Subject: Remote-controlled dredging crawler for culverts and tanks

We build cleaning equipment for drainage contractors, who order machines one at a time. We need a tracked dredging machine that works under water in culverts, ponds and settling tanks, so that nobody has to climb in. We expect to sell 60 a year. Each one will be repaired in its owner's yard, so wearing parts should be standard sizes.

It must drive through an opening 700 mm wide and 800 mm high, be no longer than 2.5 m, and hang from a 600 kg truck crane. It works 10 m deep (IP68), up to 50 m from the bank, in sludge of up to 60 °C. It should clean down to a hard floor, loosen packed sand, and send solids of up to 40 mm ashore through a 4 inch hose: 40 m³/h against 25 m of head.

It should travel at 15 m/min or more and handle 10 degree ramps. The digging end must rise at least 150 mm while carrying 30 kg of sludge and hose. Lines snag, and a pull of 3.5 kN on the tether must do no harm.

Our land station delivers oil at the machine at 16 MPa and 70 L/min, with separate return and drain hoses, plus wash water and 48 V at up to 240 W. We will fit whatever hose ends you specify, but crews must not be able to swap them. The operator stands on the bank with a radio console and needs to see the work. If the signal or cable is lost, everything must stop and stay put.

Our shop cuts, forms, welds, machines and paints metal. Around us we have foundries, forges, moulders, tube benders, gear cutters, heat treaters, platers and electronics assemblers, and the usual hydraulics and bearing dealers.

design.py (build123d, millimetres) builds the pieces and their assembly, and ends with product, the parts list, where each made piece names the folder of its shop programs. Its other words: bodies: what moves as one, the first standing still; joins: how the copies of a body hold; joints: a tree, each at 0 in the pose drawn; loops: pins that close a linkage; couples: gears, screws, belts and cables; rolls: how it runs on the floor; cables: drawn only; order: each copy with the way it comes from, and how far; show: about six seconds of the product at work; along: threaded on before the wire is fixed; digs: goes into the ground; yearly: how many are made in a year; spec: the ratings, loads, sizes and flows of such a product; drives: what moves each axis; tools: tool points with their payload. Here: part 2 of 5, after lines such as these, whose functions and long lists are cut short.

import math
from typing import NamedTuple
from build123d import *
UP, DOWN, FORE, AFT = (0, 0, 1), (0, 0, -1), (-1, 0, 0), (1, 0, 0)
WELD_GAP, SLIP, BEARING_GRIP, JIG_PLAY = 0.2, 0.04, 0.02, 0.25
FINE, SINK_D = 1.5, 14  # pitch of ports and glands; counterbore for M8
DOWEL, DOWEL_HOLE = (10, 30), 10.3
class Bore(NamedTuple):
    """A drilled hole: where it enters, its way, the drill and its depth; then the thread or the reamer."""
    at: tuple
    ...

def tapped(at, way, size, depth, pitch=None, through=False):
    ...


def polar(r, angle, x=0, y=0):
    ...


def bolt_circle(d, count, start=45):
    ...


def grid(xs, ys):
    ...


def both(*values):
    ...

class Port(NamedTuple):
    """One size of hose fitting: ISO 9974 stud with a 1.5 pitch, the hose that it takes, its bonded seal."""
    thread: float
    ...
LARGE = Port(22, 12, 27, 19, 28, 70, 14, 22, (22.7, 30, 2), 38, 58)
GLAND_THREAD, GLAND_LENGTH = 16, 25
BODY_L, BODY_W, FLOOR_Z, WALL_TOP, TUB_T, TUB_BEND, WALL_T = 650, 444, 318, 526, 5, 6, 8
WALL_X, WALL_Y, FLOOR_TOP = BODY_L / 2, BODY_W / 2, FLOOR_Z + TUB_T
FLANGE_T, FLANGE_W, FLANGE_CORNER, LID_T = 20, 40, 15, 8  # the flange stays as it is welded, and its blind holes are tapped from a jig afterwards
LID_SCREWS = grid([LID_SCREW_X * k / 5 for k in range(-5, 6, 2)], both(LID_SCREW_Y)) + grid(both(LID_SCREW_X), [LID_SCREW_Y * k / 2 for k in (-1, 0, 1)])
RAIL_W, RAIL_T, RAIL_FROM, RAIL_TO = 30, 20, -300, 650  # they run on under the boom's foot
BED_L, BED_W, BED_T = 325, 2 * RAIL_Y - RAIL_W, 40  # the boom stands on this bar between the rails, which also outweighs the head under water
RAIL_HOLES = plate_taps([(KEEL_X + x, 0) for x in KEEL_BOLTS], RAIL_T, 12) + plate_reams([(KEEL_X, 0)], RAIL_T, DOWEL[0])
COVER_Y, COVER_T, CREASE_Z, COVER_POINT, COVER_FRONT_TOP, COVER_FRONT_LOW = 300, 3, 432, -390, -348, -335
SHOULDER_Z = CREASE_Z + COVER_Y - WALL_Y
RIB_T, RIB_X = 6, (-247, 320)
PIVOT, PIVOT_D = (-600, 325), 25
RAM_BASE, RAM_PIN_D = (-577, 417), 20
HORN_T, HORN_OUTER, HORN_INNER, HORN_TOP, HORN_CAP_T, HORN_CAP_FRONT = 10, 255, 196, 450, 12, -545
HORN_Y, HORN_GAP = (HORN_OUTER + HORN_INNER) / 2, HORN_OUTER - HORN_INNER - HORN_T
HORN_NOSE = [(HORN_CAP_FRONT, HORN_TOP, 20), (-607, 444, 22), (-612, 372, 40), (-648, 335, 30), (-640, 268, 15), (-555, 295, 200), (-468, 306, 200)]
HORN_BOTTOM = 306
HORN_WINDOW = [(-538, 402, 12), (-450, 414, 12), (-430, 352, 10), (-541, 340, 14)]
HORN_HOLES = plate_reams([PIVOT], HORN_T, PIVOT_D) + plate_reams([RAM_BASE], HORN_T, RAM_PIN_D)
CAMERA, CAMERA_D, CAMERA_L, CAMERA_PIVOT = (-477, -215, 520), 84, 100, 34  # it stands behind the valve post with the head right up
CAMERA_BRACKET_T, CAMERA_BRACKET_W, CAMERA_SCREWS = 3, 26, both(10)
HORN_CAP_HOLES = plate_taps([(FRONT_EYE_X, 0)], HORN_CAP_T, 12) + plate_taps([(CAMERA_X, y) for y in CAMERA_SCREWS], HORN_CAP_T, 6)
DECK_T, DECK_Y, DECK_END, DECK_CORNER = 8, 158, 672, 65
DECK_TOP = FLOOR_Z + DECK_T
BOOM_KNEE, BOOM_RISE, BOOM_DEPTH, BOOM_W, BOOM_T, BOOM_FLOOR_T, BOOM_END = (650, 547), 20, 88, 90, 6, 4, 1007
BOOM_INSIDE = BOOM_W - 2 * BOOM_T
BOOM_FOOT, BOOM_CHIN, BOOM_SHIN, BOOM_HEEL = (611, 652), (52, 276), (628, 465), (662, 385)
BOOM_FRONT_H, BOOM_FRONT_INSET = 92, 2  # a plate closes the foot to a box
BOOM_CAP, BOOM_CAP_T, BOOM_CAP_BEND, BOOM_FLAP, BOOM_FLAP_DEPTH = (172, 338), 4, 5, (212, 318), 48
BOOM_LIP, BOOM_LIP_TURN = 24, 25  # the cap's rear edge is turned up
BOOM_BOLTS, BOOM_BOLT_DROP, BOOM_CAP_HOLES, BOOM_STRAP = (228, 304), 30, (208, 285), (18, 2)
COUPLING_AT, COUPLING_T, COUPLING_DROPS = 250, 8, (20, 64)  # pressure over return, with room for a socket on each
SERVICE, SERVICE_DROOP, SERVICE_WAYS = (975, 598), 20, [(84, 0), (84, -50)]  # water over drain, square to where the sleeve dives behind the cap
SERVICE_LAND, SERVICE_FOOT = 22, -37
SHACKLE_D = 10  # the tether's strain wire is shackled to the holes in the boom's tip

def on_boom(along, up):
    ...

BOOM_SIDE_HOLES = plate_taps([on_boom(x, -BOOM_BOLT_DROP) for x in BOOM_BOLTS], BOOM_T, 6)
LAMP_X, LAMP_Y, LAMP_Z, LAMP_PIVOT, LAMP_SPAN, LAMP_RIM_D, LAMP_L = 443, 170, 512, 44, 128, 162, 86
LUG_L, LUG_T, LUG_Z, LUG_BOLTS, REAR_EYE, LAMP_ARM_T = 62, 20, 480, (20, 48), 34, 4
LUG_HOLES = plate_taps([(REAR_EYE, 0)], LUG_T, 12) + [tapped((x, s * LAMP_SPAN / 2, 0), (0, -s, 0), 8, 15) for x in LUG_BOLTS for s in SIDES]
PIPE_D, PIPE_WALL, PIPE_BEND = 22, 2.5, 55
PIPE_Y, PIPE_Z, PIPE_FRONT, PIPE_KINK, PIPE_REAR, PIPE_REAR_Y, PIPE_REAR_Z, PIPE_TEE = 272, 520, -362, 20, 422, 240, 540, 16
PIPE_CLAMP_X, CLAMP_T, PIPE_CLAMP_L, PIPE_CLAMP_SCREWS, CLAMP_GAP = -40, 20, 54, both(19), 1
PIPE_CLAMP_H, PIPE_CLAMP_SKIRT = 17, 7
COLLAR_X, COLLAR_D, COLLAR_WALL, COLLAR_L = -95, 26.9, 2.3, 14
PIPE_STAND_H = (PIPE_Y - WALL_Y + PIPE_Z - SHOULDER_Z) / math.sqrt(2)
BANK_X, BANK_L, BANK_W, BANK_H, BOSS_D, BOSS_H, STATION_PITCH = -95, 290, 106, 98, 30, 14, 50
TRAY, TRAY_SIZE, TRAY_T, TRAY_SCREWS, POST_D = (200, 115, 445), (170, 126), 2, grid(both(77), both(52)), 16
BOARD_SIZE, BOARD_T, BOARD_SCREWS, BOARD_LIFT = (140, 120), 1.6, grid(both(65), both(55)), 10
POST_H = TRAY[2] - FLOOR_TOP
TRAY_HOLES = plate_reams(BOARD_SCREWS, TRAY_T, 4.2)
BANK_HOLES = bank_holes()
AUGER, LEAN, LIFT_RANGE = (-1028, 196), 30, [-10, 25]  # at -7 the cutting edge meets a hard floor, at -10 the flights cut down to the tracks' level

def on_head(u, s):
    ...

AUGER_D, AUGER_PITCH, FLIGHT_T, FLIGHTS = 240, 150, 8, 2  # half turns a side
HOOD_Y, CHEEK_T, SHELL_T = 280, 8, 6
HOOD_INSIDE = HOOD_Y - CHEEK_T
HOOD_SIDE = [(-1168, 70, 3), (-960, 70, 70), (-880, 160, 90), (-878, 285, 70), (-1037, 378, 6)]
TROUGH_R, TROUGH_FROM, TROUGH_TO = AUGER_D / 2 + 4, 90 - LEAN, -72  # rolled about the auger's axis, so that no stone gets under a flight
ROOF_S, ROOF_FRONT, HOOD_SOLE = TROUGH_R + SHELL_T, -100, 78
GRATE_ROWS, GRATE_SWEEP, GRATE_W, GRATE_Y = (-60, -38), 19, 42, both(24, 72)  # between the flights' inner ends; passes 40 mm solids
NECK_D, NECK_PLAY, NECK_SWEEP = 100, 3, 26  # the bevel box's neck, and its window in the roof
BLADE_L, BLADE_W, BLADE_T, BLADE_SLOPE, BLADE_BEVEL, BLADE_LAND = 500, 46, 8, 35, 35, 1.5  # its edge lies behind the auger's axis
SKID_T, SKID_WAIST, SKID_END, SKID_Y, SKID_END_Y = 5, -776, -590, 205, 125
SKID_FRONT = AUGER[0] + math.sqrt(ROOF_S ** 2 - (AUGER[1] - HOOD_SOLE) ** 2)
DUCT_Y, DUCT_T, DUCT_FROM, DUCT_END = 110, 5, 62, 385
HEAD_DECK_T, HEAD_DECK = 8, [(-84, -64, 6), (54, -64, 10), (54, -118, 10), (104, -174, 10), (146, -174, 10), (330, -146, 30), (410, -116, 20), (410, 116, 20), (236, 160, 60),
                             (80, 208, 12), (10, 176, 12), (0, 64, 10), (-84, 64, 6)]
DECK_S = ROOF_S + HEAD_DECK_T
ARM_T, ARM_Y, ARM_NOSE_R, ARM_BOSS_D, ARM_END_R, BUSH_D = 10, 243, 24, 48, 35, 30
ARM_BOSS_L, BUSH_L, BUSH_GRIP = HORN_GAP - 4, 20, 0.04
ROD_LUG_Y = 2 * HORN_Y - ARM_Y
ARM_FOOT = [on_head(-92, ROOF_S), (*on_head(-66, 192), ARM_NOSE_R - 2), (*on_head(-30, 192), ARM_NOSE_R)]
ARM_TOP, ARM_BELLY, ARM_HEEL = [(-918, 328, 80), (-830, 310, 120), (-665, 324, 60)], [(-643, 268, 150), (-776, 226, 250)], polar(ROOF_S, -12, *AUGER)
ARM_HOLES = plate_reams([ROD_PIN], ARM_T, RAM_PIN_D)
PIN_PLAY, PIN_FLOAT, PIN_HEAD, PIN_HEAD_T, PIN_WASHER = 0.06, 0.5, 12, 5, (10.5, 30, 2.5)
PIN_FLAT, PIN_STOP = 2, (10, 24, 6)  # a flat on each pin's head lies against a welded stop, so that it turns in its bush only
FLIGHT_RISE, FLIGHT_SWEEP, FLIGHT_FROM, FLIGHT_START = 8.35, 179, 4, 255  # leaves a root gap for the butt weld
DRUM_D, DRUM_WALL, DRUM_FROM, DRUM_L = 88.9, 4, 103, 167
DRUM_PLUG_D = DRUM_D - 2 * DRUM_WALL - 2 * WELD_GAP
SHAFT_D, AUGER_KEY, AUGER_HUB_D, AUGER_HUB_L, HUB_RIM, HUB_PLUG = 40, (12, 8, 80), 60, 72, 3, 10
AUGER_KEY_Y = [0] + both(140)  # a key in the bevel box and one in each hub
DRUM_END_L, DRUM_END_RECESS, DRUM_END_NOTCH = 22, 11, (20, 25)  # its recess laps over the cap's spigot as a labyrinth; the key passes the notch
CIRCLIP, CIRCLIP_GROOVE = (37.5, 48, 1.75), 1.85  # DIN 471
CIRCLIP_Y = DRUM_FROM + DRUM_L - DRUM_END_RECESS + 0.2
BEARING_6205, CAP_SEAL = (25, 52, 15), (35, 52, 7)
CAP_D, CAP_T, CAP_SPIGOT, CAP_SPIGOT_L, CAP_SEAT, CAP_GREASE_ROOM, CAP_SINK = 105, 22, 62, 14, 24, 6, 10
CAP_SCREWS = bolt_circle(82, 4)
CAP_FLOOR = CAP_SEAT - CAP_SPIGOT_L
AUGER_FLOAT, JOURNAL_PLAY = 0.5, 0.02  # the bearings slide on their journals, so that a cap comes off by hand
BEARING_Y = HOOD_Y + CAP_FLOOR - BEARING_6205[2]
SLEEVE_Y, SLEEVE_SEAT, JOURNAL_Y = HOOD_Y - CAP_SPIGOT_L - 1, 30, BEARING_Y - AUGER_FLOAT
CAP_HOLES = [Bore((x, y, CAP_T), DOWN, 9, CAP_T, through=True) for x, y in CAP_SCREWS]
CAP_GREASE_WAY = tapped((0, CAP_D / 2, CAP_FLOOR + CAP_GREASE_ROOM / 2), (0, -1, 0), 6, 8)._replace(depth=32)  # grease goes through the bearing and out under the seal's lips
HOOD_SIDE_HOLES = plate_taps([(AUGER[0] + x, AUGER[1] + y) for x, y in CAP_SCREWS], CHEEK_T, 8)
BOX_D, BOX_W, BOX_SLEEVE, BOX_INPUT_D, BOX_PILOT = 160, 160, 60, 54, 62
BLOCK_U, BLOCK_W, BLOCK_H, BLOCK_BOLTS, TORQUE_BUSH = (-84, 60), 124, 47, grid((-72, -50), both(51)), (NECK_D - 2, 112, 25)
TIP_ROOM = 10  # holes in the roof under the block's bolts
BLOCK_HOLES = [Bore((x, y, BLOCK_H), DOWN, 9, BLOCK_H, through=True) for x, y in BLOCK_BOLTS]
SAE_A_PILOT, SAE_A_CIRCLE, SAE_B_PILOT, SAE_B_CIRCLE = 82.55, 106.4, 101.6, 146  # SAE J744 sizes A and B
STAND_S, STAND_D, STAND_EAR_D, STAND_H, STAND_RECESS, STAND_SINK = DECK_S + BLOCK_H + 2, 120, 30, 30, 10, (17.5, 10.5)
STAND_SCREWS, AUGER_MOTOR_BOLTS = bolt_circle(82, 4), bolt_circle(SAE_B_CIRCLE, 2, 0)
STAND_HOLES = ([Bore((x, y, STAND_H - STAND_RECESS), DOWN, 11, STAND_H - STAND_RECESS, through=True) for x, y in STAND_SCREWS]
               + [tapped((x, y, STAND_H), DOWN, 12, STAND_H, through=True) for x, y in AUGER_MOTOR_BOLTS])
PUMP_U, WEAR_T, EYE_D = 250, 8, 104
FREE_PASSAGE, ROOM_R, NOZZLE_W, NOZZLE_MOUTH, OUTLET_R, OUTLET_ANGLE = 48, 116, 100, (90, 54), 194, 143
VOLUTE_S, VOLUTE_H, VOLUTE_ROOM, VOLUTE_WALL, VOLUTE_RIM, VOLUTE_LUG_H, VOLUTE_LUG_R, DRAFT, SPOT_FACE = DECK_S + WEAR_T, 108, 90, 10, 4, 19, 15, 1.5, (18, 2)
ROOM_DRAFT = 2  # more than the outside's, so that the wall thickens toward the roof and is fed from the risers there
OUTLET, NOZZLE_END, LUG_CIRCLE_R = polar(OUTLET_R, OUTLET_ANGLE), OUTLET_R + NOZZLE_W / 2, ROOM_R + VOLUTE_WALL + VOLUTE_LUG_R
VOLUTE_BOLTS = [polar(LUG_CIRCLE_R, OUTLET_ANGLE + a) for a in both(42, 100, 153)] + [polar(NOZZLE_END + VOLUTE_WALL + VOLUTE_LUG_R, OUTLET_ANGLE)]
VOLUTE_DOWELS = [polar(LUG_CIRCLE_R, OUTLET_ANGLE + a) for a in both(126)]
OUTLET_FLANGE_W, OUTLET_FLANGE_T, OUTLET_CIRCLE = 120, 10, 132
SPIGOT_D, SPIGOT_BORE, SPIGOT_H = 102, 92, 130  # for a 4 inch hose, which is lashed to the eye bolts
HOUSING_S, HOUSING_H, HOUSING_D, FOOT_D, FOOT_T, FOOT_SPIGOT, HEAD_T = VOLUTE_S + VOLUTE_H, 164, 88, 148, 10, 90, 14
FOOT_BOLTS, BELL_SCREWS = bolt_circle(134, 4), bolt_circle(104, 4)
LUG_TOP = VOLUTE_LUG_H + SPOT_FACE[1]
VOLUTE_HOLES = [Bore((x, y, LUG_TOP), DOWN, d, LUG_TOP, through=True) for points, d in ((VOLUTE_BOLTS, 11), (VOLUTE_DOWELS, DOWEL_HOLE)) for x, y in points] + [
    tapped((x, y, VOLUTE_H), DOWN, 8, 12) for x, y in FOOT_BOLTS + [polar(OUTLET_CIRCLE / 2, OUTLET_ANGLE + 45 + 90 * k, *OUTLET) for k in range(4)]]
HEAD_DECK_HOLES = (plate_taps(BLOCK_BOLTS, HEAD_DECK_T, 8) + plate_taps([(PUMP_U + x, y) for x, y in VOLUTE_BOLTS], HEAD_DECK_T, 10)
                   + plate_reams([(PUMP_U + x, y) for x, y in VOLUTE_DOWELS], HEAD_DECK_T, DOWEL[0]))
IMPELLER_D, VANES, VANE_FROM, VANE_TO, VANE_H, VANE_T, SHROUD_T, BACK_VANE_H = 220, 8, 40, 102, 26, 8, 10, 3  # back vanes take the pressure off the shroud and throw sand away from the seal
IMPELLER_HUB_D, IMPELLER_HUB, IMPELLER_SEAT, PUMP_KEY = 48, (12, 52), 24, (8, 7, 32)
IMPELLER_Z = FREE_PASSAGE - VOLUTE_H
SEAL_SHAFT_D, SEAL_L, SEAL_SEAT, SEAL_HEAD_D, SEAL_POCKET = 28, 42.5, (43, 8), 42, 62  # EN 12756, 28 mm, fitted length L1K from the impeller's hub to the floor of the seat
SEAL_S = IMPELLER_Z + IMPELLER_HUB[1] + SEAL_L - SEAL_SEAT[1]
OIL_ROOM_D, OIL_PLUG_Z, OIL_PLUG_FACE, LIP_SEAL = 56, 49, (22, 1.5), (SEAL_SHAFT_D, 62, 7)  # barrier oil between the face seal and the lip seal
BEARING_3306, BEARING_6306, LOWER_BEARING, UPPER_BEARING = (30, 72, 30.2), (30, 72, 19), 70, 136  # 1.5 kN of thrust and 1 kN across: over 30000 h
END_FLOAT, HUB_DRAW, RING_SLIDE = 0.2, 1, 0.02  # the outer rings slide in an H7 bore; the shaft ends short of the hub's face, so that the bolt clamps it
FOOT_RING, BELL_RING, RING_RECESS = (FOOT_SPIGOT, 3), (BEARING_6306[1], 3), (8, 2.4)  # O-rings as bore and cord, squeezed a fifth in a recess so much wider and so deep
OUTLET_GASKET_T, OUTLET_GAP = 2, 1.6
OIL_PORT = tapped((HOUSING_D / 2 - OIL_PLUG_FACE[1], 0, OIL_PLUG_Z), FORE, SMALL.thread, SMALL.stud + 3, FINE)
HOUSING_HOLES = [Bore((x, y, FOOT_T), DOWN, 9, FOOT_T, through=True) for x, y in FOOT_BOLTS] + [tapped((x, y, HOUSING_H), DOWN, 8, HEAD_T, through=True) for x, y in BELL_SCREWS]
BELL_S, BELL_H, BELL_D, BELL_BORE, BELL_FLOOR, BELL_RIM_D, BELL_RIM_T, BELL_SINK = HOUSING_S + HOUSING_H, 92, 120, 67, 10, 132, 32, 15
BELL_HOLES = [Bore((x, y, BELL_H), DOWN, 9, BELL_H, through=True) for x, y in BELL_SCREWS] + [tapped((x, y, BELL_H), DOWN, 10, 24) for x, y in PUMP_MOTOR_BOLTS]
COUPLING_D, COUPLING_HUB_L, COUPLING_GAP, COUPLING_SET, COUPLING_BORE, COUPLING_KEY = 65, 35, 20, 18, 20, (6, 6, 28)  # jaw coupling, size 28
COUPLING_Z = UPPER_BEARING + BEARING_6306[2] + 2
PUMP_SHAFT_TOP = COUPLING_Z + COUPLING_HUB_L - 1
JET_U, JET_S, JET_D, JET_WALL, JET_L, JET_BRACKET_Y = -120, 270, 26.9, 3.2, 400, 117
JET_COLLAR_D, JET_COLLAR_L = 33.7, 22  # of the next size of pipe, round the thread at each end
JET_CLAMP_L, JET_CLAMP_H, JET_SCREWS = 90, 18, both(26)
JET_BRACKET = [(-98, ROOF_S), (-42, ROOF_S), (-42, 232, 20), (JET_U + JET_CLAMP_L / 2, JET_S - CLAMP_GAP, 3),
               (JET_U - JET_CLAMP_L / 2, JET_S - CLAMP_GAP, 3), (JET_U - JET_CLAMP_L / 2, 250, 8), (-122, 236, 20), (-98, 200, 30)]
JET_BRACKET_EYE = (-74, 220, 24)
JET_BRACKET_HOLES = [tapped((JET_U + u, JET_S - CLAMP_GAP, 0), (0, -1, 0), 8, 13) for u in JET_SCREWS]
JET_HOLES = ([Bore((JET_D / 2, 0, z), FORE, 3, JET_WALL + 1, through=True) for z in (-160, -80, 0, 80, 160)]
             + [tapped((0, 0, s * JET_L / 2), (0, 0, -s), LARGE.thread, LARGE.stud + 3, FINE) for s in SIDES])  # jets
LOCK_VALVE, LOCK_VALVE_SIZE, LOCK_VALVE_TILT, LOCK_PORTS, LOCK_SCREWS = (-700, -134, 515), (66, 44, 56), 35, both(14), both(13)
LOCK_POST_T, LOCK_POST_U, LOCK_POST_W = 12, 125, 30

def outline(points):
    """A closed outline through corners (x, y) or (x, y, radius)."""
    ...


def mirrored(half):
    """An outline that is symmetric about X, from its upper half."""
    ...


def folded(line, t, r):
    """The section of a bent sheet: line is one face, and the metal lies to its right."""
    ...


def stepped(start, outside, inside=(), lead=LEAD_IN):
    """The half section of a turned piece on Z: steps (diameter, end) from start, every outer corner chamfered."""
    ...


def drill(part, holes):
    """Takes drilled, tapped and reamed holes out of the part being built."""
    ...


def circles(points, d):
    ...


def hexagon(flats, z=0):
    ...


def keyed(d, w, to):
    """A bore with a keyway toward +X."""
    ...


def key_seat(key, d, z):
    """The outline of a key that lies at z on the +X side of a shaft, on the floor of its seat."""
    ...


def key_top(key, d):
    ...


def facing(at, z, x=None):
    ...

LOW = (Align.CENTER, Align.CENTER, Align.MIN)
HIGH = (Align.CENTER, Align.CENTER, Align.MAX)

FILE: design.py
def make_lid():
    with BuildPart() as part:
        with BuildSketch():
            RectangleRounded(BODY_L, BODY_W, 3)
            add(circles(LID_SCREWS, 11), mode=Mode.SUBTRACT)
        extrude(amount=LID_T / 2, both=True)
    return part.part


def make_body_rail():
    with BuildPart() as part:
        with Locations(((RAIL_FROM + RAIL_TO) / 2, 0)):
            Box(RAIL_TO - RAIL_FROM, RAIL_W, RAIL_T)
        drill(part, RAIL_HOLES)
    return part.part


def make_boom_bed():
    with BuildPart() as part:
        Box(BED_L, BED_W, BED_T)
    return part.part


def make_right_cover():
    start = COVER_T / math.sqrt(2)
    shoulder = Plane((0, WALL_Y + start, SHOULDER_Z - start), x_dir=AFT, z_dir=(0, 1, 1))
    slope = (COVER_Y - WALL_Y - start) * math.sqrt(2) - 4
    with BuildPart() as part:
        section = folded([(WALL_Y + start, SHOULDER_Z - start), (COVER_Y, CREASE_Z), (COVER_Y, FLOOR_Z)], COVER_T, COVER_T + 1)
        extrude(Plane.YZ.offset(COVER_POINT) * section, WALL_X - COVER_POINT, dir=AFT)
        extrude(shoulder * outline([(COVER_POINT, 0), (COVER_FRONT_TOP, 0), (COVER_POINT, slope)]), 2 * COVER_T, both=True, mode=Mode.SUBTRACT)
        extrude(Plane.XZ.offset(-COVER_Y) * outline([(COVER_POINT, FLOOR_Z), (COVER_FRONT_LOW, FLOOR_Z), (COVER_POINT, CREASE_Z - 4)]), 2 * COVER_T, both=True, mode=Mode.SUBTRACT)
    return part.part


def make_left_cover():
    with BuildPart() as part:
        add(make_right_cover().mirror(Plane.XZ))
    return part.part


def make_cover_rib():
    out, top = COVER_Y - COVER_T - WALL_Y, SHOULDER_Z - COVER_T * math.sqrt(2)
    with BuildPart() as part:
        extrude(outline([(0, FLOOR_Z + 12), (out, FLOOR_Z + 2), (out, top - out, COVER_T + 2), (6, top - 6), (0, top - 14)]), RIB_T / 2, both=True)
    return part.part


def horn(end):
    with BuildPart() as part:
        with BuildSketch():
            add(outline(HORN_NOSE + [(end, HORN_BOTTOM), (end, HORN_TOP)]))
            add(outline(HORN_WINDOW), mode=Mode.SUBTRACT)
        extrude(amount=HORN_T / 2, both=True)
        drill(part, HORN_HOLES)
    return part.part


def make_outer_horn():
    return horn(RIB_X[0] - RIB_T / 2)


def make_inner_horn():
    return horn(-WALL_X)


def make_horn_cap():
    with BuildPart() as part:
        extrude(outline(mirrored([(HORN_CAP_FRONT, HORN_GAP / 2), (-WALL_X, HORN_GAP / 2)])), HORN_CAP_T / 2, both=True)
        drill(part, HORN_CAP_HOLES)
    return part.part


def make_rear_deck():
    with BuildPart() as part:
        extrude(outline(mirrored([(WALL_X, DECK_Y), (DECK_END, DECK_Y, DECK_CORNER)])), DECK_T / 2, both=True)
    return part.part


def make_boom_side():
    chin, tail = on_boom(BOOM_CHIN[1], -BOOM_DEPTH), on_boom(BOOM_CAP[1], 0)
    with BuildPart() as part:
        with BuildSketch():
            add(outline([(BOOM_FOOT[0], DECK_TOP), (BOOM_FOOT[1], DECK_TOP), (*BOOM_HEEL, 120), (*on_boom(BOOM_CHIN[0] - 30, -BOOM_DEPTH), 40), (*chin, 60),
                         (BOOM_END, chin[1] + 6, 12), (BOOM_END, tail[1] - 12, 10), tail, (*on_boom(-6, 0), 25), (*BOOM_SHIN, 100)]))
            add(circles([on_boom(22, -20), (BOOM_END - 22, chin[1] + 22)], SHACKLE_D), mode=Mode.SUBTRACT)
        extrude(amount=BOOM_T / 2, both=True)
        drill(part, BOOM_SIDE_HOLES)
    return part.part


BOOM_FLOOR_DROP, BOOM_FLOOR_END = BOOM_DEPTH - 2 * BOOM_FLOOR_T, COUPLING_AT - COUPLING_T / 2


def make_boom_floor():
    inset = BOOM_FLOOR_T + 2
    with BuildPart() as part:
        section = folded([(BOOM_FOOT[1] - inset, DECK_TOP + 0.7), (BOOM_HEEL[0] - inset, BOOM_HEEL[1]), on_boom(BOOM_CHIN[0] - 38, -BOOM_FLOOR_DROP), on_boom(BOOM_FLOOR_END, -BOOM_FLOOR_DROP)],
                         BOOM_FLOOR_T, BOOM_CAP_BEND)
        extrude(section, BOOM_INSIDE / 2, both=True)
    return part.part


def make_boom_front():
    with BuildPart() as part:
        Box(BOOM_FRONT_H, BOOM_INSIDE, BOOM_T)
    return part.part


def make_boom_strap():
    with BuildPart() as part:
        with BuildSketch():
            with Locations((sum(BOOM_BOLTS) / 2, 0)):
                SlotCenterToCenter(BOOM_BOLTS[1] - BOOM_BOLTS[0], BOOM_STRAP[0])
            add(circles(grid(BOOM_BOLTS, [0]), 6.6), mode=Mode.SUBTRACT)
        extrude(amount=BOOM_STRAP[1] / 2, both=True)
    return part.part


def make_boom_cap():
    half, top, relief = BOOM_W / 2 + BOOM_CAP_T, BOOM_CAP_BEND + BOOM_CAP_T, BOOM_CAP_T + 1
    flat, crease = half - top, BOOM_CAP[1] - 6
    with BuildPart() as part:
        section = folded([(-half, -BOOM_FLAP_DEPTH), (-half, top), (half, top), (half, -BOOM_FLAP_DEPTH)], BOOM_CAP_T, BOOM_CAP_BEND)
        extrude(Plane.YZ.offset(BOOM_FLAP[0]) * section, BOOM_FLAP[1] - BOOM_FLAP[0], dir=AFT)
        with BuildSketch(Plane.XY.offset(BOOM_CAP_BEND)):
            add(outline(mirrored([(BOOM_CAP[0], half, 6), (BOOM_FLAP[0] - relief, half), (BOOM_FLAP[0] - relief, flat - 3), (BOOM_FLAP[0], flat - 3), (BOOM_FLAP[0], flat),
                                  (BOOM_FLAP[1], flat), (BOOM_FLAP[1], flat - 3), (BOOM_FLAP[1] + relief, flat - 3), (BOOM_FLAP[1] + relief, half), (crease - 4, half)])))
        extrude(amount=BOOM_CAP_T)
        extrude(Plane.XZ * folded([(crease - 4, top), (crease, top), polar(BOOM_LIP, BOOM_LIP_TURN, crease, top)], BOOM_CAP_T, BOOM_CAP_BEND), half, both=True)
        extrude(circles([(x, 0) for x in BOOM_CAP_HOLES], 12), 2 * top, mode=Mode.SUBTRACT)
        extrude(Plane.XZ * circles([(x, -BOOM_BOLT_DROP) for x in BOOM_BOLTS], 6.6), BOOM_W, both=True, mode=Mode.SUBTRACT)
    return part.part


def make_coupling_plate():
    with BuildPart() as part:
        with BuildSketch():
            Rectangle(BOOM_INSIDE, BOOM_DEPTH - BOOM_FLOOR_T / 2, align=(Align.CENTER, Align.MAX))
            add(circles([(0, -drop) for drop in COUPLING_DROPS], LARGE.thread + 0.5), mode=Mode.SUBTRACT)
        extrude(amount=COUPLING_T / 2, both=True)
    return part.part


def make_service_plate():
    (y, top), (_, low) = SERVICE_WAYS
    inner, outer, top, low = BOOM_W / 2, y + SERVICE_LAND, top + SERVICE_LAND, low - SERVICE_LAND
    with BuildPart() as part:
        with BuildSketch():
            add(outline([(inner, SERVICE_FOOT), (inner, top), (outer, top, 12), (outer, low, 12), (y - SERVICE_LAND, low, 12)]))
            add(circles(SERVICE_WAYS, LARGE.thread + 0.5), mode=Mode.SUBTRACT)
        extrude(amount=COUPLING_T / 2, both=True)
    return part.part


def make_lamp_lug():
    with BuildPart() as part:
        extrude(outline(mirrored([(0, LAMP_SPAN / 2), (LUG_L, LAMP_SPAN / 2, 3)])), LUG_T / 2, both=True)
        drill(part, LUG_HOLES)
    return part.part


def make_lamp_arm():
    x, z = LAMP_X + LAMP_PIVOT - WALL_X, LAMP_Z - LUG_Z
    with BuildPart() as part:
        with BuildSketch():
            add(outline([(8, 20, 4), (8, -22, 4), (LUG_L, -22, 30), (x - 35, z - 22, 60), (x + 15, z - 18, 13), (x + 15, z + 15, 13), (LUG_L + 20, 22, 60)]))
            add(circles([(u, 0) for u in LUG_BOLTS] + [(x, z)], 9), mode=Mode.SUBTRACT)
        extrude(amount=LAMP_ARM_T / 2, both=True)
    return part.part


def make_camera_bracket():
    half, high = CAMERA_D / 2 + 2 + CAMERA_BRACKET_T, CAMERA[2] - HORN_TOP
    with BuildPart() as part:
        section = folded([(half, high + 12), (half, 0), (-half, 0), (-half, high + 12)], CAMERA_BRACKET_T, CAMERA_BRACKET_T + 1)
        extrude(Plane.YZ * section, CAMERA_BRACKET_W / 2, both=True)
        extrude(Plane.XZ * circles([(0, high)], 6.6), CAMERA_D, both=True, mode=Mode.SUBTRACT)
        extrude(circles([(0, y - HORN_Y - CAMERA[1]) for y in CAMERA_SCREWS], 6.6), high, mode=Mode.SUBTRACT)
    return part.part


def pipe_line(side):
    return [(PIPE_FRONT, side * PIPE_Y, PIPE_Z), (PIPE_KINK, side * PIPE_Y, PIPE_Z), (PIPE_REAR, side * PIPE_REAR_Y, PIPE_REAR_Z), (PIPE_REAR, side * PIPE_TEE, PIPE_REAR_Z)]


def water_pipe(side):
    with BuildPart() as part:
        with BuildLine() as path:
            FilletPolyline(*pipe_line(side), radius=PIPE_BEND)
        with BuildSketch(Plane(pipe_line(side)[0], z_dir=AFT)):
            Circle(PIPE_D / 2)
            Circle(PIPE_D / 2 - PIPE_WALL, mode=Mode.SUBTRACT)
        sweep(path=path.wire())
    return part.part


def make_left_pipe():
    return water_pipe(-1)


def make_right_pipe():
    return water_pipe(1)


def make_pipe_collar():
    with BuildPart() as part:
        with BuildSketch():
            Circle(COLLAR_D / 2)
            Circle(COLLAR_D / 2 - COLLAR_WALL, mode=Mode.SUBTRACT)
        extrude(amount=COLLAR_L / 2, both=True)
    return part.part


PIPE_STAND_TOP = -PIPE_CLAMP_SKIRT - CLAMP_GAP
PIPE_STAND_HOLES = [tapped((x, PIPE_STAND_TOP, 0), (0, -1, 0), 6, 13) for x in PIPE_CLAMP_SCREWS]


def make_pipe_stand():
    with BuildPart() as part:
        with BuildSketch():
            add(outline(grid([-PIPE_CLAMP_L / 2], (-PIPE_STAND_H, PIPE_STAND_TOP)) + grid([PIPE_CLAMP_L / 2], (PIPE_STAND_TOP, -PIPE_STAND_H))))
            Circle(PIPE_D / 2, mode=Mode.SUBTRACT)
        extrude(amount=CLAMP_T / 2, both=True)
        drill(part, PIPE_STAND_HOLES)
    return part.part


PIPE_CLAMP_HOLES = [Bore((x, PIPE_CLAMP_H, 0), (0, -1, 0), 6.6, PIPE_CLAMP_H + PIPE_CLAMP_SKIRT, through=True) for x in PIPE_CLAMP_SCREWS]
JET_CLAMP_HOLES = [Bore((x, JET_CLAMP_H, 0), (0, -1, 0), 9, JET_CLAMP_H, through=True) for x in JET_SCREWS]


def clamp_cap(length, high, d, holes, skirt=0, corner=3):
    with BuildPart() as part:
        with BuildSketch():
            add(outline([(-length / 2, -skirt), (length / 2, -skirt), (length / 2, high, corner), (-length / 2, high, corner)]))
            Circle(d / 2, mode=Mode.SUBTRACT)
            Rectangle(d, d, align=(Align.CENTER, Align.MAX), mode=Mode.SUBTRACT)
        extrude(amount=CLAMP_T / 2, both=True)
        drill(part, holes)
    return part.part


def make_pipe_clamp():
    return clamp_cap(PIPE_CLAMP_L, PIPE_CLAMP_H, PIPE_D, PIPE_CLAMP_HOLES, PIPE_CLAMP_SKIRT)


def make_jet_clamp():
    return clamp_cap(JET_CLAMP_L, JET_CLAMP_H, JET_D, JET_CLAMP_HOLES, corner=10)


def make_manifold():
    with BuildPart() as part:
        Box(BANK_L, BANK_W, BANK_H, align=HIGH)
        drill(part, BANK_HOLES)
    return part.part


BOSS_HOLES = [tapped((0, 0, BOSS_H), DOWN, 8, BOSS_H, through=True)]
POST_HOLES = [tapped((0, 0, POST_H), DOWN, 5, 10)]


def make_floor_boss():
    with BuildPart() as part:
        revolve(stepped(0, [(BOSS_D, BOSS_H)]), Axis.Z)
        drill(part, BOSS_HOLES)
    return part.part


def make_tray_post():
    with BuildPart() as part:
        revolve(stepped(0, [(POST_D, POST_H)]), Axis.Z)
        drill(part, POST_HOLES)
    return part.part


def make_tray():
    with BuildPart() as part:
        with BuildSketch():
            RectangleRounded(*TRAY_SIZE, 6)
            add(circles(TRAY_SCREWS, 5.5), mode=Mode.SUBTRACT)
        extrude(amount=TRAY_T / 2, both=True)
        drill(part, TRAY_HOLES)
    return part.part


def make_driver_board():
    with BuildPart() as part:
        with BuildSketch():
            Rectangle(*BOARD_SIZE)
            add(circles(BOARD_SCREWS, 3.2), mode=Mode.SUBTRACT)
        extrude(amount=BOARD_T)
    return part.part


# ================================================================ head
HEAD = Pos(AUGER[0], 0, AUGER[1]) * Rot(0, LEAN, 0)
PUMP = HEAD * Pos(PUMP_U, 0, 0)


def trough_sector(start, end, grow=0):
    """The trough's wall between two angles about the auger's axis, seen from the left."""
    inner, outer = TROUGH_R - grow, ROOF_S + grow
    with BuildSketch(Plane.XZ) as sketch:
        with BuildLine():
            for r in (inner, outer):
                CenterArc(AUGER, r, start, end - start)
            for angle in (start, end):
                Line(polar(inner, angle, *AUGER), polar(outer, angle, *AUGER))
        make_face()
    return sketch.sketch

def make_hood_shell():
    def roof(front, grow=0):
        return Plane.XZ * outline([on_head(u, s) for u, s in ((front, TROUGH_R - grow), (0, TROUGH_R - grow), (0, ROOF_S + grow), (front, ROOF_S + grow))])
    window = NECK_D / 2 + NECK_PLAY
    with BuildPart() as part:
        for section in (roof(ROOF_FRONT), trough_sector(TROUGH_TO, TROUGH_FROM)):
            extrude(section, HOOD_INSIDE, both=True)
        for section in (roof(-window, 1), trough_sector(TROUGH_FROM - NECK_SWEEP, TROUGH_FROM, 1)):
            extrude(section, window, both=True, mode=Mode.SUBTRACT)
        for row, y in grid(GRATE_ROWS, GRATE_Y):
            extrude(Pos(0, y) * trough_sector(row, row + GRATE_SWEEP, 1), GRATE_W / 2, both=True, mode=Mode.SUBTRACT)
        extrude(Plane(HEAD * Pos(0, 0, ROOF_S)) * circles(BLOCK_BOLTS, TIP_ROOM), -SHELL_T, mode=Mode.SUBTRACT)
    return part.part


def make_cutting_edge():
    run = (BLADE_T - BLADE_LAND) / math.tan(math.radians(BLADE_BEVEL))
    with BuildPart() as part:
        section = outline([(0, -BLADE_T / 2), (BLADE_W, -BLADE_T / 2), (BLADE_W, BLADE_LAND - BLADE_T / 2), (BLADE_W - run, BLADE_T / 2), (0, BLADE_T / 2)])
        extrude(Plane.XZ * section, BLADE_L / 2, both=True)
    return part.part


def make_hood_side():
    with BuildPart() as part:
        with BuildSketch():
            add(outline(HOOD_SIDE))
            add(circles([AUGER], CAP_SPIGOT), mode=Mode.SUBTRACT)  # both are bored in line after welding
        extrude(amount=CHEEK_T / 2, both=True)
        drill(part, HOOD_SIDE_HOLES)
    return part.part


def make_skid():
    with BuildPart() as part:
        extrude(outline(mirrored([(SKID_FRONT, SKID_Y), (SKID_WAIST, SKID_Y, 60), (SKID_END, SKID_END_Y, 10)])), SKID_T / 2, both=True)
    return part.part


def make_duct_side():
    end, nose = on_head(DUCT_END, ROOF_S), SKID_FRONT + 6
    with BuildPart() as part:
        with BuildSketch():
            add(outline([(nose, HOOD_SOLE), (nose, AUGER[1]), on_head(DUCT_FROM, ROOF_S / 2), on_head(DUCT_FROM, ROOF_S), end, (end[0], HOOD_SOLE)]))
            add(circles([AUGER], 2 * ROOF_S), mode=Mode.SUBTRACT)
        extrude(amount=DUCT_T / 2, both=True)
    return part.part


DUCT_FRONT_H = ROOF_S - math.sqrt(ROOF_S ** 2 - DUCT_FROM ** 2)


def make_duct_front():
    with BuildPart() as part:
        Box(2 * DUCT_Y - DUCT_T, DUCT_FRONT_H, DUCT_T)
    return part.part


def make_duct_back():
    half = DUCT_Y - DUCT_T / 2
    with BuildPart() as part:
        extrude(outline(grid([-half], (HOOD_SOLE, on_head(DUCT_END, ROOF_S)[1])) + grid([half], (on_head(DUCT_END, ROOF_S)[1], HOOD_SOLE))), DUCT_T / 2, both=True)
    return part.part


def make_head_deck():
    with BuildPart() as part:
        with BuildSketch():
            add(outline(HEAD_DECK))
            Circle(NECK_D / 2 + NECK_PLAY, mode=Mode.SUBTRACT)
            add(circles([(PUMP_U, 0)], EYE_D + 16), mode=Mode.SUBTRACT)
        extrude(amount=HEAD_DECK_T / 2, both=True)
        drill(part, HEAD_DECK_HOLES)
    return part.part


def make_lift_arm():
    round_end = [polar(ARM_END_R, a, *PIVOT) for a in (110, -70)]
    with BuildPart() as part:
        with BuildSketch():
            add(outline(ARM_FOOT + ARM_TOP + round_end + ARM_BELLY + [ARM_HEEL, on_head(0, ROOF_S)]))
            add(circles([AUGER], 2 * ROOF_S), mode=Mode.SUBTRACT)
            add(circles([PIVOT], 2 * ARM_END_R))
            add(circles([PIVOT], ARM_BOSS_D + 2 * WELD_GAP), mode=Mode.SUBTRACT)
        extrude(amount=ARM_T / 2, both=True)
        drill(part, ARM_HOLES)
    return part.part


def make_rod_lug():
    with BuildPart() as part:
        extrude(outline(ARM_FOOT + [on_head(0, ROOF_S)]), ARM_T / 2, both=True)
        drill(part, ARM_HOLES)
    return part.part


def make_arm_boss():
    with BuildPart() as part:
        revolve(stepped(-ARM_BOSS_L / 2, [(ARM_BOSS_D, ARM_BOSS_L / 2)], [(BUSH_D, ARM_BOSS_L / 2)]), Axis.Z)
    return part.part


def make_pivot_bush():
    with BuildPart() as part:
        revolve(stepped(-BUSH_L / 2, [(BUSH_D + BUSH_GRIP, BUSH_L / 2)], [(PIVOT_D, BUSH_L / 2)], lead=0.5), Axis.Z)
    return part.part


HORN_SPAN, LUG_SPAN = HORN_OUTER - HORN_INNER + HORN_T + PIN_FLOAT, ARM_Y - ROD_LUG_Y + ARM_T + PIN_FLOAT
GREASE_WAYS = [tapped((0, 0, PIN_HEAD_T), DOWN, 6, 7)._replace(depth=PIN_HEAD_T + HORN_SPAN / 2 + 1), Bore((PIVOT_D / 2, 0, -HORN_SPAN / 2), FORE, 3, PIVOT_D / 2)]


def pin_tap(length):
    return tapped((0, 0, -length), UP, 10, 20)


def pin(d, length, holes=()):
    with BuildPart() as part:
        revolve(stepped(-length, [(d - PIN_PLAY, 0), (d + PIN_HEAD, PIN_HEAD_T)]), Axis.Z)
        split(bisect_by=Plane.YZ.offset(d / 2 + PIN_FLAT), keep=Keep.BOTTOM)
        drill(part, [pin_tap(length), *holes])
    return part.part


def make_pin_stop():
    with BuildPart() as part:
        Box(*PIN_STOP)
    return part.part


def make_pivot_pin():
    return pin(PIVOT_D, HORN_SPAN, GREASE_WAYS)


def make_base_pin():
    return pin(RAM_PIN_D, HORN_SPAN)


def make_rod_pin():
    return pin(RAM_PIN_D, LUG_SPAN)


def make_bearing_cap():
    outside = BEARING_6205[1]
    with BuildPart() as part:
        revolve(stepped(-CAP_SPIGOT_L, [(CAP_SPIGOT - 0.08, 0), (CAP_D, CAP_T)], [(outside - BEARING_GRIP, CAP_FLOOR), (outside - 8, CAP_FLOOR + CAP_GREASE_ROOM), (0, CAP_T)]), Axis.Z)
        drill(part, CAP_HOLES + [CAP_GREASE_WAY])
        extrude(Plane.XY.offset(CAP_T) * circles(CAP_SCREWS, SINK_D), -CAP_SINK, mode=Mode.SUBTRACT)
    return part.part


def make_auger_shaft():
    end, journal = BEARING_Y + BEARING_6205[2], BEARING_6205[0] - JOURNAL_PLAY
    with BuildPart() as part:
        revolve(stepped(-end, [(journal, -JOURNAL_Y), (SLEEVE_SEAT, -SLEEVE_Y), (SHAFT_D, SLEEVE_Y), (SLEEVE_SEAT, JOURNAL_Y), (journal, end)]), Axis.Z)
        with Locations(*[(0, 0, z) for z in (CIRCLIP_Y, -CIRCLIP_Y - CIRCLIP_GROOVE)]):
            add(make_ring(CIRCLIP[0], CIRCLIP[1], CIRCLIP_GROOVE), mode=Mode.SUBTRACT)
        for z in AUGER_KEY_Y:
            extrude(key_seat(AUGER_KEY, SHAFT_D, z), SHAFT_D, mode=Mode.SUBTRACT)
    return part.part


def make_auger_sleeve():
    length = JOURNAL_Y - SLEEVE_Y - 0.5
    with BuildPart() as part:
        revolve(stepped(0, [(CAP_SEAL[0], length)], [(SLEEVE_SEAT + 0.15, length)], lead=0.7), Axis.Z)
    return part.part


def make_auger_drum():
    with BuildPart() as part:
        with BuildSketch():
            Circle(DRUM_D / 2)
            Circle(DRUM_D / 2 - DRUM_WALL, mode=Mode.SUBTRACT)
        extrude(amount=DRUM_L)
    return part.part


def make_auger_hub():
    with BuildPart() as part:
        revolve(stepped(-HUB_RIM, [(DRUM_D, 0), (DRUM_PLUG_D, HUB_PLUG), (AUGER_HUB_D, AUGER_HUB_L)], [(SHAFT_D + SLIP + 0.02, AUGER_HUB_L)]), Axis.Z)
        extrude(keyed(SHAFT_D - 1, AUGER_KEY[0] + SLIP, key_top(AUGER_KEY, SHAFT_D)), AUGER_HUB_L, both=True, mode=Mode.SUBTRACT)
    return part.part


def make_drum_end():
    with BuildPart() as part:
        revolve(stepped(-DRUM_END_L, [(DRUM_PLUG_D, 0)], [(SHAFT_D + JIG_PLAY, -DRUM_END_RECESS), (CAP_SPIGOT + 2, 0)]), Axis.Z)
        extrude(keyed(SHAFT_D - 1, *DRUM_END_NOTCH), -DRUM_END_L, mode=Mode.SUBTRACT)
    return part.part


def helical(inner, outer, low, high, hand, sweep_angle=FLIGHT_SWEEP):
    """A rectangle from inner to outer radius, swept along the auger's helix."""
    with BuildPart() as part:
        with BuildLine() as path:
            Helix(AUGER_PITCH, AUGER_PITCH * sweep_angle / 360, (inner + outer) / 2, lefthand=hand < 0)
        with BuildSketch(Plane.XZ):
            add(outline([(inner, low), (outer, low), (outer, high), (inner, high)]))
        sweep(path=path.wire(), is_frenet=True)
    return part.part


def make_right_hand_flight():
    return helical(DRUM_D / 2 + WELD_GAP, AUGER_D / 2, 0, FLIGHT_RISE, 1)


def make_left_hand_flight():
    return helical(DRUM_D / 2 + WELD_GAP, AUGER_D / 2, 0, FLIGHT_RISE, -1)


def make_torque_block():
    with BuildPart() as part:
        extrude(outline(mirrored(grid(BLOCK_U, [BLOCK_W / 2]))), BLOCK_H)
        Cylinder(NECK_D / 2 + NECK_PLAY, BLOCK_H, align=LOW, mode=Mode.SUBTRACT)
        with Locations((0, 0, BLOCK_H)):
            Cylinder(TORQUE_BUSH[1] / 2, TORQUE_BUSH[2], align=HIGH, mode=Mode.SUBTRACT)
        drill(part, BLOCK_HOLES)
    return part.part


def oval_flange(d, ear_d, span):
    """A two-bolt flange: a round middle, and straight flanks to an ear at each end of X."""
    angle = math.degrees(math.acos((d - ear_d) / span))
    ear, middle = polar(ear_d / 2, angle, span / 2), polar(d / 2, angle)
    with BuildSketch() as sketch:
        Circle(d / 2)
        add(circles(grid(both(span / 2), [0]), ear_d))
        add(outline(mirrored([(-ear[0], ear[1]), (-middle[0], middle[1]), middle, ear])))
    return sketch.sketch


def make_motor_stand():
    with BuildPart() as part:
        extrude(oval_flange(STAND_D, STAND_EAR_D, SAE_B_CIRCLE), STAND_H)
        Cylinder(BOX_PILOT / 2 + SLIP, STAND_H, align=LOW, mode=Mode.SUBTRACT)
        with Locations((0, 0, STAND_H)):
            Cylinder(SAE_B_PILOT / 2 + SLIP, STAND_RECESS, align=HIGH, mode=Mode.SUBTRACT)
        drill(part, STAND_HOLES)
        extrude(Plane.XY.offset(STAND_H - STAND_RECESS) * circles(STAND_SCREWS, STAND_SINK[0]), -STAND_SINK[1], mode=Mode.SUBTRACT)
    return part.part


def casing(grow):
    """The pump's room seen along its axis, grown by a wall: a circle, and the channel that leaves it."""
    r = ROOM_R + grow
    with BuildSketch() as sketch:
        Circle(r)
        with Locations(Rot(0, 0, OUTLET_ANGLE)):
            RectangleRounded(NOZZLE_END + grow, NOZZLE_W + 2 * grow, 5 + grow, align=(Align.MIN, Align.CENTER))
        fillet(sketch.vertices().filter_by(lambda v: abs(math.hypot(v.X, v.Y) - r) < 0.01 and math.dist((v.X, v.Y), OUTLET) < r), 18 - grow)
    return sketch.sketch


def drafted(sketch, z0, z1, lean):
    """A prism from z0 to z1 whose sides lean in by the draft."""
    with BuildPart() as part:
        extrude(Pos(0, 0, z0) * sketch, z1 - z0)
        draft(part.faces().filter_by(Plane.XY, reverse=True), Plane.XY.offset(z0), lean)
    return part.part


def volute_foot(grow=0):
    """A narrow rim round the casing, with a round-ended lug about each bolt and dowel."""
    with BuildSketch() as sketch:
        add(casing(VOLUTE_WALL + VOLUTE_RIM + grow))
        for at in VOLUTE_BOLTS + VOLUTE_DOWELS:
            way = math.degrees(math.atan2(-at[1], -at[0]))
            with Locations(polar(VOLUTE_LUG_R / 2, way, *at)):
                SlotCenterToCenter(VOLUTE_LUG_R, 2 * (VOLUTE_LUG_R + grow), rotation=way)
        edges = sketch.face().outer_wire().order_edges()
        fillet([sketch.vertices().sort_by_distance(a @ 1)[0] for a, b in zip(edges, edges[1:] + edges[:1]) if (a % 1).get_angle(b % 0) > 30], 5)
    return sketch.sketch


def volute_block(stock=0):
    """The volute's outside as it leaves the sand, with stock on its two faces."""
    flare = stock * math.tan(math.radians(DRAFT))
    with BuildPart() as part:
        add(drafted(casing(VOLUTE_WALL + flare), -stock, VOLUTE_H + stock, DRAFT))
        add(drafted(volute_foot(flare), -stock, LUG_TOP, DRAFT))
        fillet(part.faces().filter_by(Plane.XY).sort_by(Axis.Z)[1].inner_wires()[0].edges(), 3)
    return part.part


def volute_room(stock=0):
    """The impeller's room, the chamber under the outlet, and the low mouth between them, over which the wall shuts the impeller's rim in."""
    grow, chamber = stock * math.tan(math.radians(ROOM_DRAFT)), NOZZLE_END - ROOM_R - VOLUTE_WALL
    with BuildSketch() as room:
        Circle(ROOM_R + grow)
    with BuildSketch() as outlet:
        with Locations(polar(NOZZLE_END - chamber / 2, OUTLET_ANGLE)):
            RectangleRounded(chamber + 2 * grow, NOZZLE_W + 2 * grow, 20 + grow, rotation=OUTLET_ANGLE)
    with BuildSketch() as mouth:
        with Locations(polar(ROOM_R, OUTLET_ANGLE)):
            RectangleRounded(ROOM_R, NOZZLE_MOUTH[0] + 2 * grow, 6, rotation=OUTLET_ANGLE)
    with BuildPart() as part:
        for sketch, top in ((room, VOLUTE_ROOM), (outlet, VOLUTE_ROOM), (mouth, NOZZLE_MOUTH[1])):
            prism = drafted(sketch.sketch, -stock, top, ROOM_DRAFT).solid()
            add(prism.fillet(3, prism.edges().group_by(Axis.Z)[-1]))
    return part.part


def make_volute():
    with BuildPart() as part:
        add(volute_block())
        add(volute_room(), mode=Mode.SUBTRACT)
        with Locations((0, 0, VOLUTE_ROOM - 5)):
            Cylinder(FOOT_SPIGOT / 2, VOLUTE_H, align=LOW, mode=Mode.SUBTRACT)
        with Locations((*OUTLET, VOLUTE_ROOM - 5)):
            Cylinder(SPIGOT_BORE / 2, VOLUTE_H, align=LOW, mode=Mode.SUBTRACT)
        with Locations((0, 0, VOLUTE_H)):
            Cylinder((FOOT_RING[0] + RING_RECESS[0]) / 2, RING_RECESS[1], align=HIGH, mode=Mode.SUBTRACT)
        drill(part, VOLUTE_HOLES)
        extrude(Plane.XY.offset(VOLUTE_LUG_H) * circles(VOLUTE_BOLTS, SPOT_FACE[0]), VOLUTE_H, mode=Mode.SUBTRACT)
    return part.part


def make_wear_plate():
    with BuildPart() as part:
        with BuildSketch():
            add(volute_foot())
            Circle(EYE_D / 2, mode=Mode.SUBTRACT)
            add(circles(VOLUTE_BOLTS, 11), mode=Mode.SUBTRACT)
            add(circles(VOLUTE_DOWELS, DOWEL_HOLE), mode=Mode.SUBTRACT)
        extrude(amount=WEAR_T / 2, both=True)
    return part.part


def vane(grow):
    with BuildSketch() as sketch:
        SlotCenterPoint(((VANE_FROM + VANE_TO) / 2, 0), (VANE_TO, 0), VANE_T + 2 * grow)
    return sketch.sketch


def impeller_casting(stock=0):
    """The impeller as it leaves the sand, with stock on its rim, the vanes' edges and the hub's ends."""
    slope, hub, rim, back = math.tan(math.radians(DRAFT)), IMPELLER_HUB_D / 2, IMPELLER_D / 2 + stock, VANE_H + SHROUD_T
    low, high = IMPELLER_HUB[0] - stock, IMPELLER_HUB[1] + stock
    with BuildPart() as part:
        with PolarLocations(0, VANES):
            add(drafted(vane(-stock * slope), -stock, VANE_H, -DRAFT))
        with PolarLocations(0, VANES, 180 / VANES):
            add(drafted(vane(0), back, back + BACK_VANE_H + stock, DRAFT))
        revolve(Plane.XZ * outline([(0, low), (hub - (VANE_H - low) * slope, low), (hub, VANE_H, 4), (rim + SHROUD_T * slope * bool(stock), VANE_H), (rim, back),
                                    (hub, back, 4), (hub - (high - back) * slope, high), (0, high)]), Axis.Z)
        for z, r in ((VANE_H, 3), (back, 2)):
            shroud = part.faces().filter_by(Plane.XY).filter_by_position(Axis.Z, z - 0.01, z + 0.01).sort_by(SortBy.AREA)[-1]
            fillet([edge for wire in shroud.inner_wires() for edge in wire.edges() if len(wire.edges()) > 1], r)
    return part.part


def make_impeller():
    with BuildPart() as part:
        add(impeller_casting())
        extrude(keyed(IMPELLER_SEAT, PUMP_KEY[0], key_top(PUMP_KEY, IMPELLER_SEAT)), IMPELLER_HUB[1], mode=Mode.SUBTRACT)
    return part.part


SHAFT_FOOT, SHAFT_SHOULDER = IMPELLER_Z + IMPELLER_HUB[0] + HUB_DRAW, IMPELLER_Z + IMPELLER_HUB[1]
PUMP_KEYS = [(PUMP_KEY, IMPELLER_SEAT, (SHAFT_FOOT + SHAFT_SHOULDER) / 2), (COUPLING_KEY, COUPLING_BORE, (COUPLING_Z + PUMP_SHAFT_TOP) / 2)]
PUMP_SHAFT_HOLES = [tapped((0, 0, SHAFT_FOOT), UP, 8, 20)]


def make_pump_shaft():
    d, _, wide = BEARING_3306
    with BuildPart() as part:
        revolve(stepped(SHAFT_FOOT, [(IMPELLER_SEAT - SLIP, SHAFT_SHOULDER), (SEAL_SHAFT_D, LOWER_BEARING - 0.5), (d, LOWER_BEARING + wide), (d + 7, UPPER_BEARING),
                                     (d, COUPLING_Z), (COUPLING_BORE - SLIP, PUMP_SHAFT_TOP)], lead=0.5), Axis.Z)
        for key, seat_d, z in PUMP_KEYS:
            extrude(key_seat(key, seat_d, z), seat_d, mode=Mode.SUBTRACT)
        drill(part, PUMP_SHAFT_HOLES)
    return part.part


LIP_SEAL_Z = LOWER_BEARING - LIP_SEAL[2] - 1


def make_bearing_housing():
    seat_top = SEAL_S + SEAL_SEAT[1]
    with BuildPart() as part:
        revolve(stepped(VOLUTE_ROOM - VOLUTE_H + 2, [(FOOT_SPIGOT - 0.1, 0), (FOOT_D, FOOT_T), (HOUSING_D, HOUSING_H - HEAD_T), (BELL_D, HOUSING_H)],
                        [(SEAL_POCKET, SEAL_S), (SEAL_SEAT[0], seat_top), (SEAL_SHAFT_D + 8, seat_top + 3), (OIL_ROOM_D, LIP_SEAL_Z), (LIP_SEAL[1], LOWER_BEARING),
                         (BEARING_3306[1] + RING_SLIDE, HOUSING_H - RING_RECESS[1]), (BELL_RING[0] + RING_RECESS[0], HOUSING_H)], lead=0.5), Axis.Z)
        with Locations(facing(OIL_PORT.at, AFT)):
            Cylinder(OIL_PLUG_FACE[0] / 2, 2 * OIL_PLUG_FACE[1], align=LOW, mode=Mode.SUBTRACT)
        drill(part, HOUSING_HOLES + [OIL_PORT])
    return part.part


def make_bearing_spacer():
    """It stands between the outer rings, so that the bell holds both bearings down."""
    length = UPPER_BEARING - LOWER_BEARING - BEARING_3306[2] - END_FLOAT / 2
    with BuildPart() as part:
        revolve(stepped(0, [(BEARING_3306[1] - 0.1, length)], [(BELL_BORE - 1, length)], lead=0.5), Axis.Z)
    return part.part


BELL_SPIGOT = UPPER_BEARING + BEARING_6306[2] + END_FLOAT - HOUSING_H


def make_motor_bell():
    with BuildPart() as part:
        revolve(stepped(BELL_SPIGOT, [(BEARING_6306[1] - 0.05, 0), (BELL_D, BELL_H - BELL_RIM_T), (BELL_RIM_D, BELL_H)], [(BELL_BORE, BELL_FLOOR), (SAE_A_PILOT + 0.05, BELL_H)], lead=0.5), Axis.Z)
        drill(part, BELL_HOLES)
        extrude(Plane.XY.offset(BELL_H) * circles(BELL_SCREWS, SINK_D), -BELL_SINK, mode=Mode.SUBTRACT)
    return part.part


OUTLET_BOLTS = bolt_circle(OUTLET_CIRCLE, 4)


def outlet_ring(bore, t):
    with BuildPart() as part:
        with BuildSketch():
            RectangleRounded(OUTLET_FLANGE_W, OUTLET_FLANGE_W, 13)
            Circle(bore / 2, mode=Mode.SUBTRACT)
            add(circles(OUTLET_BOLTS, 9), mode=Mode.SUBTRACT)
        extrude(amount=t / 2, both=True)
    return part.part


def make_outlet_flange():
    return outlet_ring(SPIGOT_D + 2 * WELD_GAP, OUTLET_FLANGE_T)


def make_outlet_gasket():
    return outlet_ring(SPIGOT_BORE, OUTLET_GASKET_T)


def make_outlet_spigot():
    with BuildPart() as part:
        revolve(stepped(0, [(SPIGOT_D, SPIGOT_H - 12), (SPIGOT_D + 4, SPIGOT_H)], [(SPIGOT_BORE, SPIGOT_H)], lead=1), Axis.Z)
    return part.part


def make_jet_bar():
    with BuildPart() as part:
        with BuildSketch():
            Circle(JET_D / 2)
            Circle(JET_D / 2 - JET_WALL, mode=Mode.SUBTRACT)
        extrude(amount=JET_L / 2, both=True)
        drill(part, JET_HOLES)
    return part.part


def make_jet_collar():
    with BuildPart() as part:
        with BuildSketch():
            Circle(JET_COLLAR_D / 2)
            Circle(JET_COLLAR_D / 2 - JET_WALL, mode=Mode.SUBTRACT)
        extrude(amount=JET_COLLAR_L / 2, both=True)
    return part.part


def make_jet_bracket():
    with BuildPart() as part:
        with BuildSketch():
            add(outline(JET_BRACKET))
            add(circles([(JET_U, JET_S + JIG_PLAY / 2)], JET_D + JIG_PLAY), mode=Mode.SUBTRACT)
            add(circles([JET_BRACKET_EYE[:2]], JET_BRACKET_EYE[2]), mode=Mode.SUBTRACT)
        extrude(amount=CLAMP_T / 2, both=True)
        drill(part, JET_BRACKET_HOLES)
    return part.part


def make_valve_post():
    half = LOCK_POST_W / 2
    screws = [polar(x, 90 - LEAN, LOCK_VALVE[0], LOCK_VALVE[2]) for x in LOCK_SCREWS]
    with BuildPart() as part:
        with BuildSketch():
            add(outline([on_head(LOCK_POST_U - half, DECK_S), on_head(LOCK_POST_U + half, DECK_S), (*on_head(LOCK_POST_U + half, 468), 10), (*on_head(LOCK_POST_U - half, 468), 10)]))
            add(circles(screws, 9), mode=Mode.SUBTRACT)
        extrude(amount=LOCK_POST_T / 2, both=True)
    return part.part


# ================================================================ bought parts
CAP_HEADS = {5: (8.5, 4), 6: (10, 5), 8: (13, 6), 10: (16, 8)}  # ISO 4762: head, socket
HEX_HEADS = {6: (10, 4), 8: (13, 5.3), 10: (16, 6.4), 12: (18, 7.5), 16: (24, 10)}  # ISO 4017: flats, height
PAN_HEADS = {3: (5.6, 2.4), 5: (9.5, 3.7)}  # ISO 7045: head, height


def make_cap_screw(d, length):
    head, socket = CAP_HEADS[d]
    with BuildPart() as part:
        Cylinder(d / 2, length, align=HIGH)
        Cylinder(head / 2, d, align=LOW)
        extrude(hexagon(socket, d), -0.55 * d, mode=Mode.SUBTRACT)
    return part.part


def make_button_screw(d, length):
    with BuildPart() as part:
        with BuildSketch(Plane.XZ):
            with BuildLine():
                rim = Polyline((0.35 * d, 0.55 * d), (0, 0.55 * d), (0, -length), (d / 2, -length), (d / 2, 0), (0.875 * d, 0), (0.875 * d, 0.08 * d))
                RadiusArc(rim @ 0, rim @ 1, d)
            make_face()
        revolve(axis=Axis.Z)
        extrude(hexagon(0.6 * d, 0.55 * d), -0.3 * d, mode=Mode.SUBTRACT)
    return part.part


def make_hex_bolt(d, length):
    with BuildPart() as part:
        Cylinder(d / 2, length, align=HIGH)
        extrude(hexagon(HEX_HEADS[d][0]), HEX_HEADS[d][1])
    return part.part


def make_pan_screw(d, length):
    with BuildPart() as part:
        Cylinder(d / 2, length, align=HIGH)
        Cylinder(PAN_HEADS[d][0] / 2, PAN_HEADS[d][1], align=LOW)
    return part.part


def make_set_screw(d, length):
    with BuildPart() as part:
        Cylinder(d / 2, length, align=HIGH)
        extrude(hexagon(d / 2), -d / 2, mode=Mode.SUBTRACT)
    return part.part


def make_nut(d, flats, high, collar=0):
    with BuildPart() as part:
        extrude(hexagon(flats), high)
        if collar:
            Cylinder(0.45 * flats, high + collar, align=LOW)
        Cylinder(d / 2, high + collar, align=LOW, mode=Mode.SUBTRACT)
    return part.part


def make_mud_seal(d, outside, wide, grip=0.9):
    """Its three lips are drawn free, so far inside the sleeve that they run on."""
    lips = [(d / 2 + (-grip if k % 2 else 1), wide * k / 6) for k in range(7)]
    with BuildPart() as part:
        revolve(Plane.XZ * outline([(outside / 2, wide), (outside / 2, 0), *lips]), Axis.Z)
    return part.part


def make_ring(bore, outside, wide):
    with BuildPart() as part:
        revolve(stepped(0, [(outside, wide)], [(bore, wide)], lead=0), Axis.Z)
    return part.part


def bearing_rings(size):
    bore, outside, wide = size
    split = bore + 0.32 * (outside - bore)
    return make_ring(bore, split, wide), make_ring(split + 0.6, outside, wide)


def make_dowel():
    with BuildPart() as part:
        revolve(stepped(0, [DOWEL], lead=1), Axis.Z)
    return part.part


def make_circlip():
    bore, outside, wide = CIRCLIP
    with BuildPart() as part:
        with BuildSketch():
            Circle(outside / 2)
            add(keyed(bore, 4, outside), mode=Mode.SUBTRACT)
        extrude(amount=wide)
    return part.part


def make_key(key):
    with BuildPart() as part:
        with BuildSketch(Plane.YZ):
            SlotOverall(key[2], key[0], rotation=90)
        extrude(amount=key[1])
    return part.part


def make_grease_nipple():
    with BuildPart() as part:
        extrude(hexagon(7), 3)
        Cylinder(3, 5.5, align=HIGH)
        Cylinder(1, 12, mode=Mode.SUBTRACT)
    return part.part


def make_o_ring(bore, cord):
    with BuildPart() as part:
        Torus((bore + cord) / 2, cord / 2)
    return part.part


def make_eye_bolt():
    with BuildPart() as part:
        with Locations((0, 0, 28)):
            Torus(21, 6, rotation=(90, 0, 0))
        Cone(15, 10, 11, align=LOW)
        Cylinder(6, 20, align=HIGH)
    return part.part


def make_gland():
    with BuildPart() as part:
        revolve(stepped(-8, [(GLAND_THREAD, 0), (15, 5.5), (21, GLAND_LENGTH - 4), (17, GLAND_LENGTH)], [(10, GLAND_LENGTH)], lead=0), Axis.Z)
        extrude(hexagon(19), 3.5)
        Cylinder(5, GLAND_LENGTH, align=LOW, mode=Mode.SUBTRACT)
    return part.part


SOCKET_THREAD, SOCKET_TAIL = 14, 30


def make_umbilical_socket():
    with BuildPart() as part:
        revolve(stepped(-SOCKET_TAIL, [(12, -SOCKET_THREAD), (GLAND_THREAD, 0), (19, 14), (22, 30)], lead=0.5), Axis.Z)
        extrude(hexagon(22), 7)
        extrude(Plane.XY.offset(30) * circles(bolt_circle(13, 7, 0) + [(0, 0)], 2.5), -10, mode=Mode.SUBTRACT)
    return part.part

class Fitting(NamedTuple):
    """A hose end: straight, or turned by angle toward X at out from its seat; through a wall if bulkhead."""
    size: Port
    angle: float = 0
    out: float = 0
    leg: float = 0
    bulkhead: bool = False

    @property
    def tip(self):
        return Pos(0, 0, self.out) * Rot(0, self.angle, 0) * Pos(0, 0, self.leg or self.size.length)
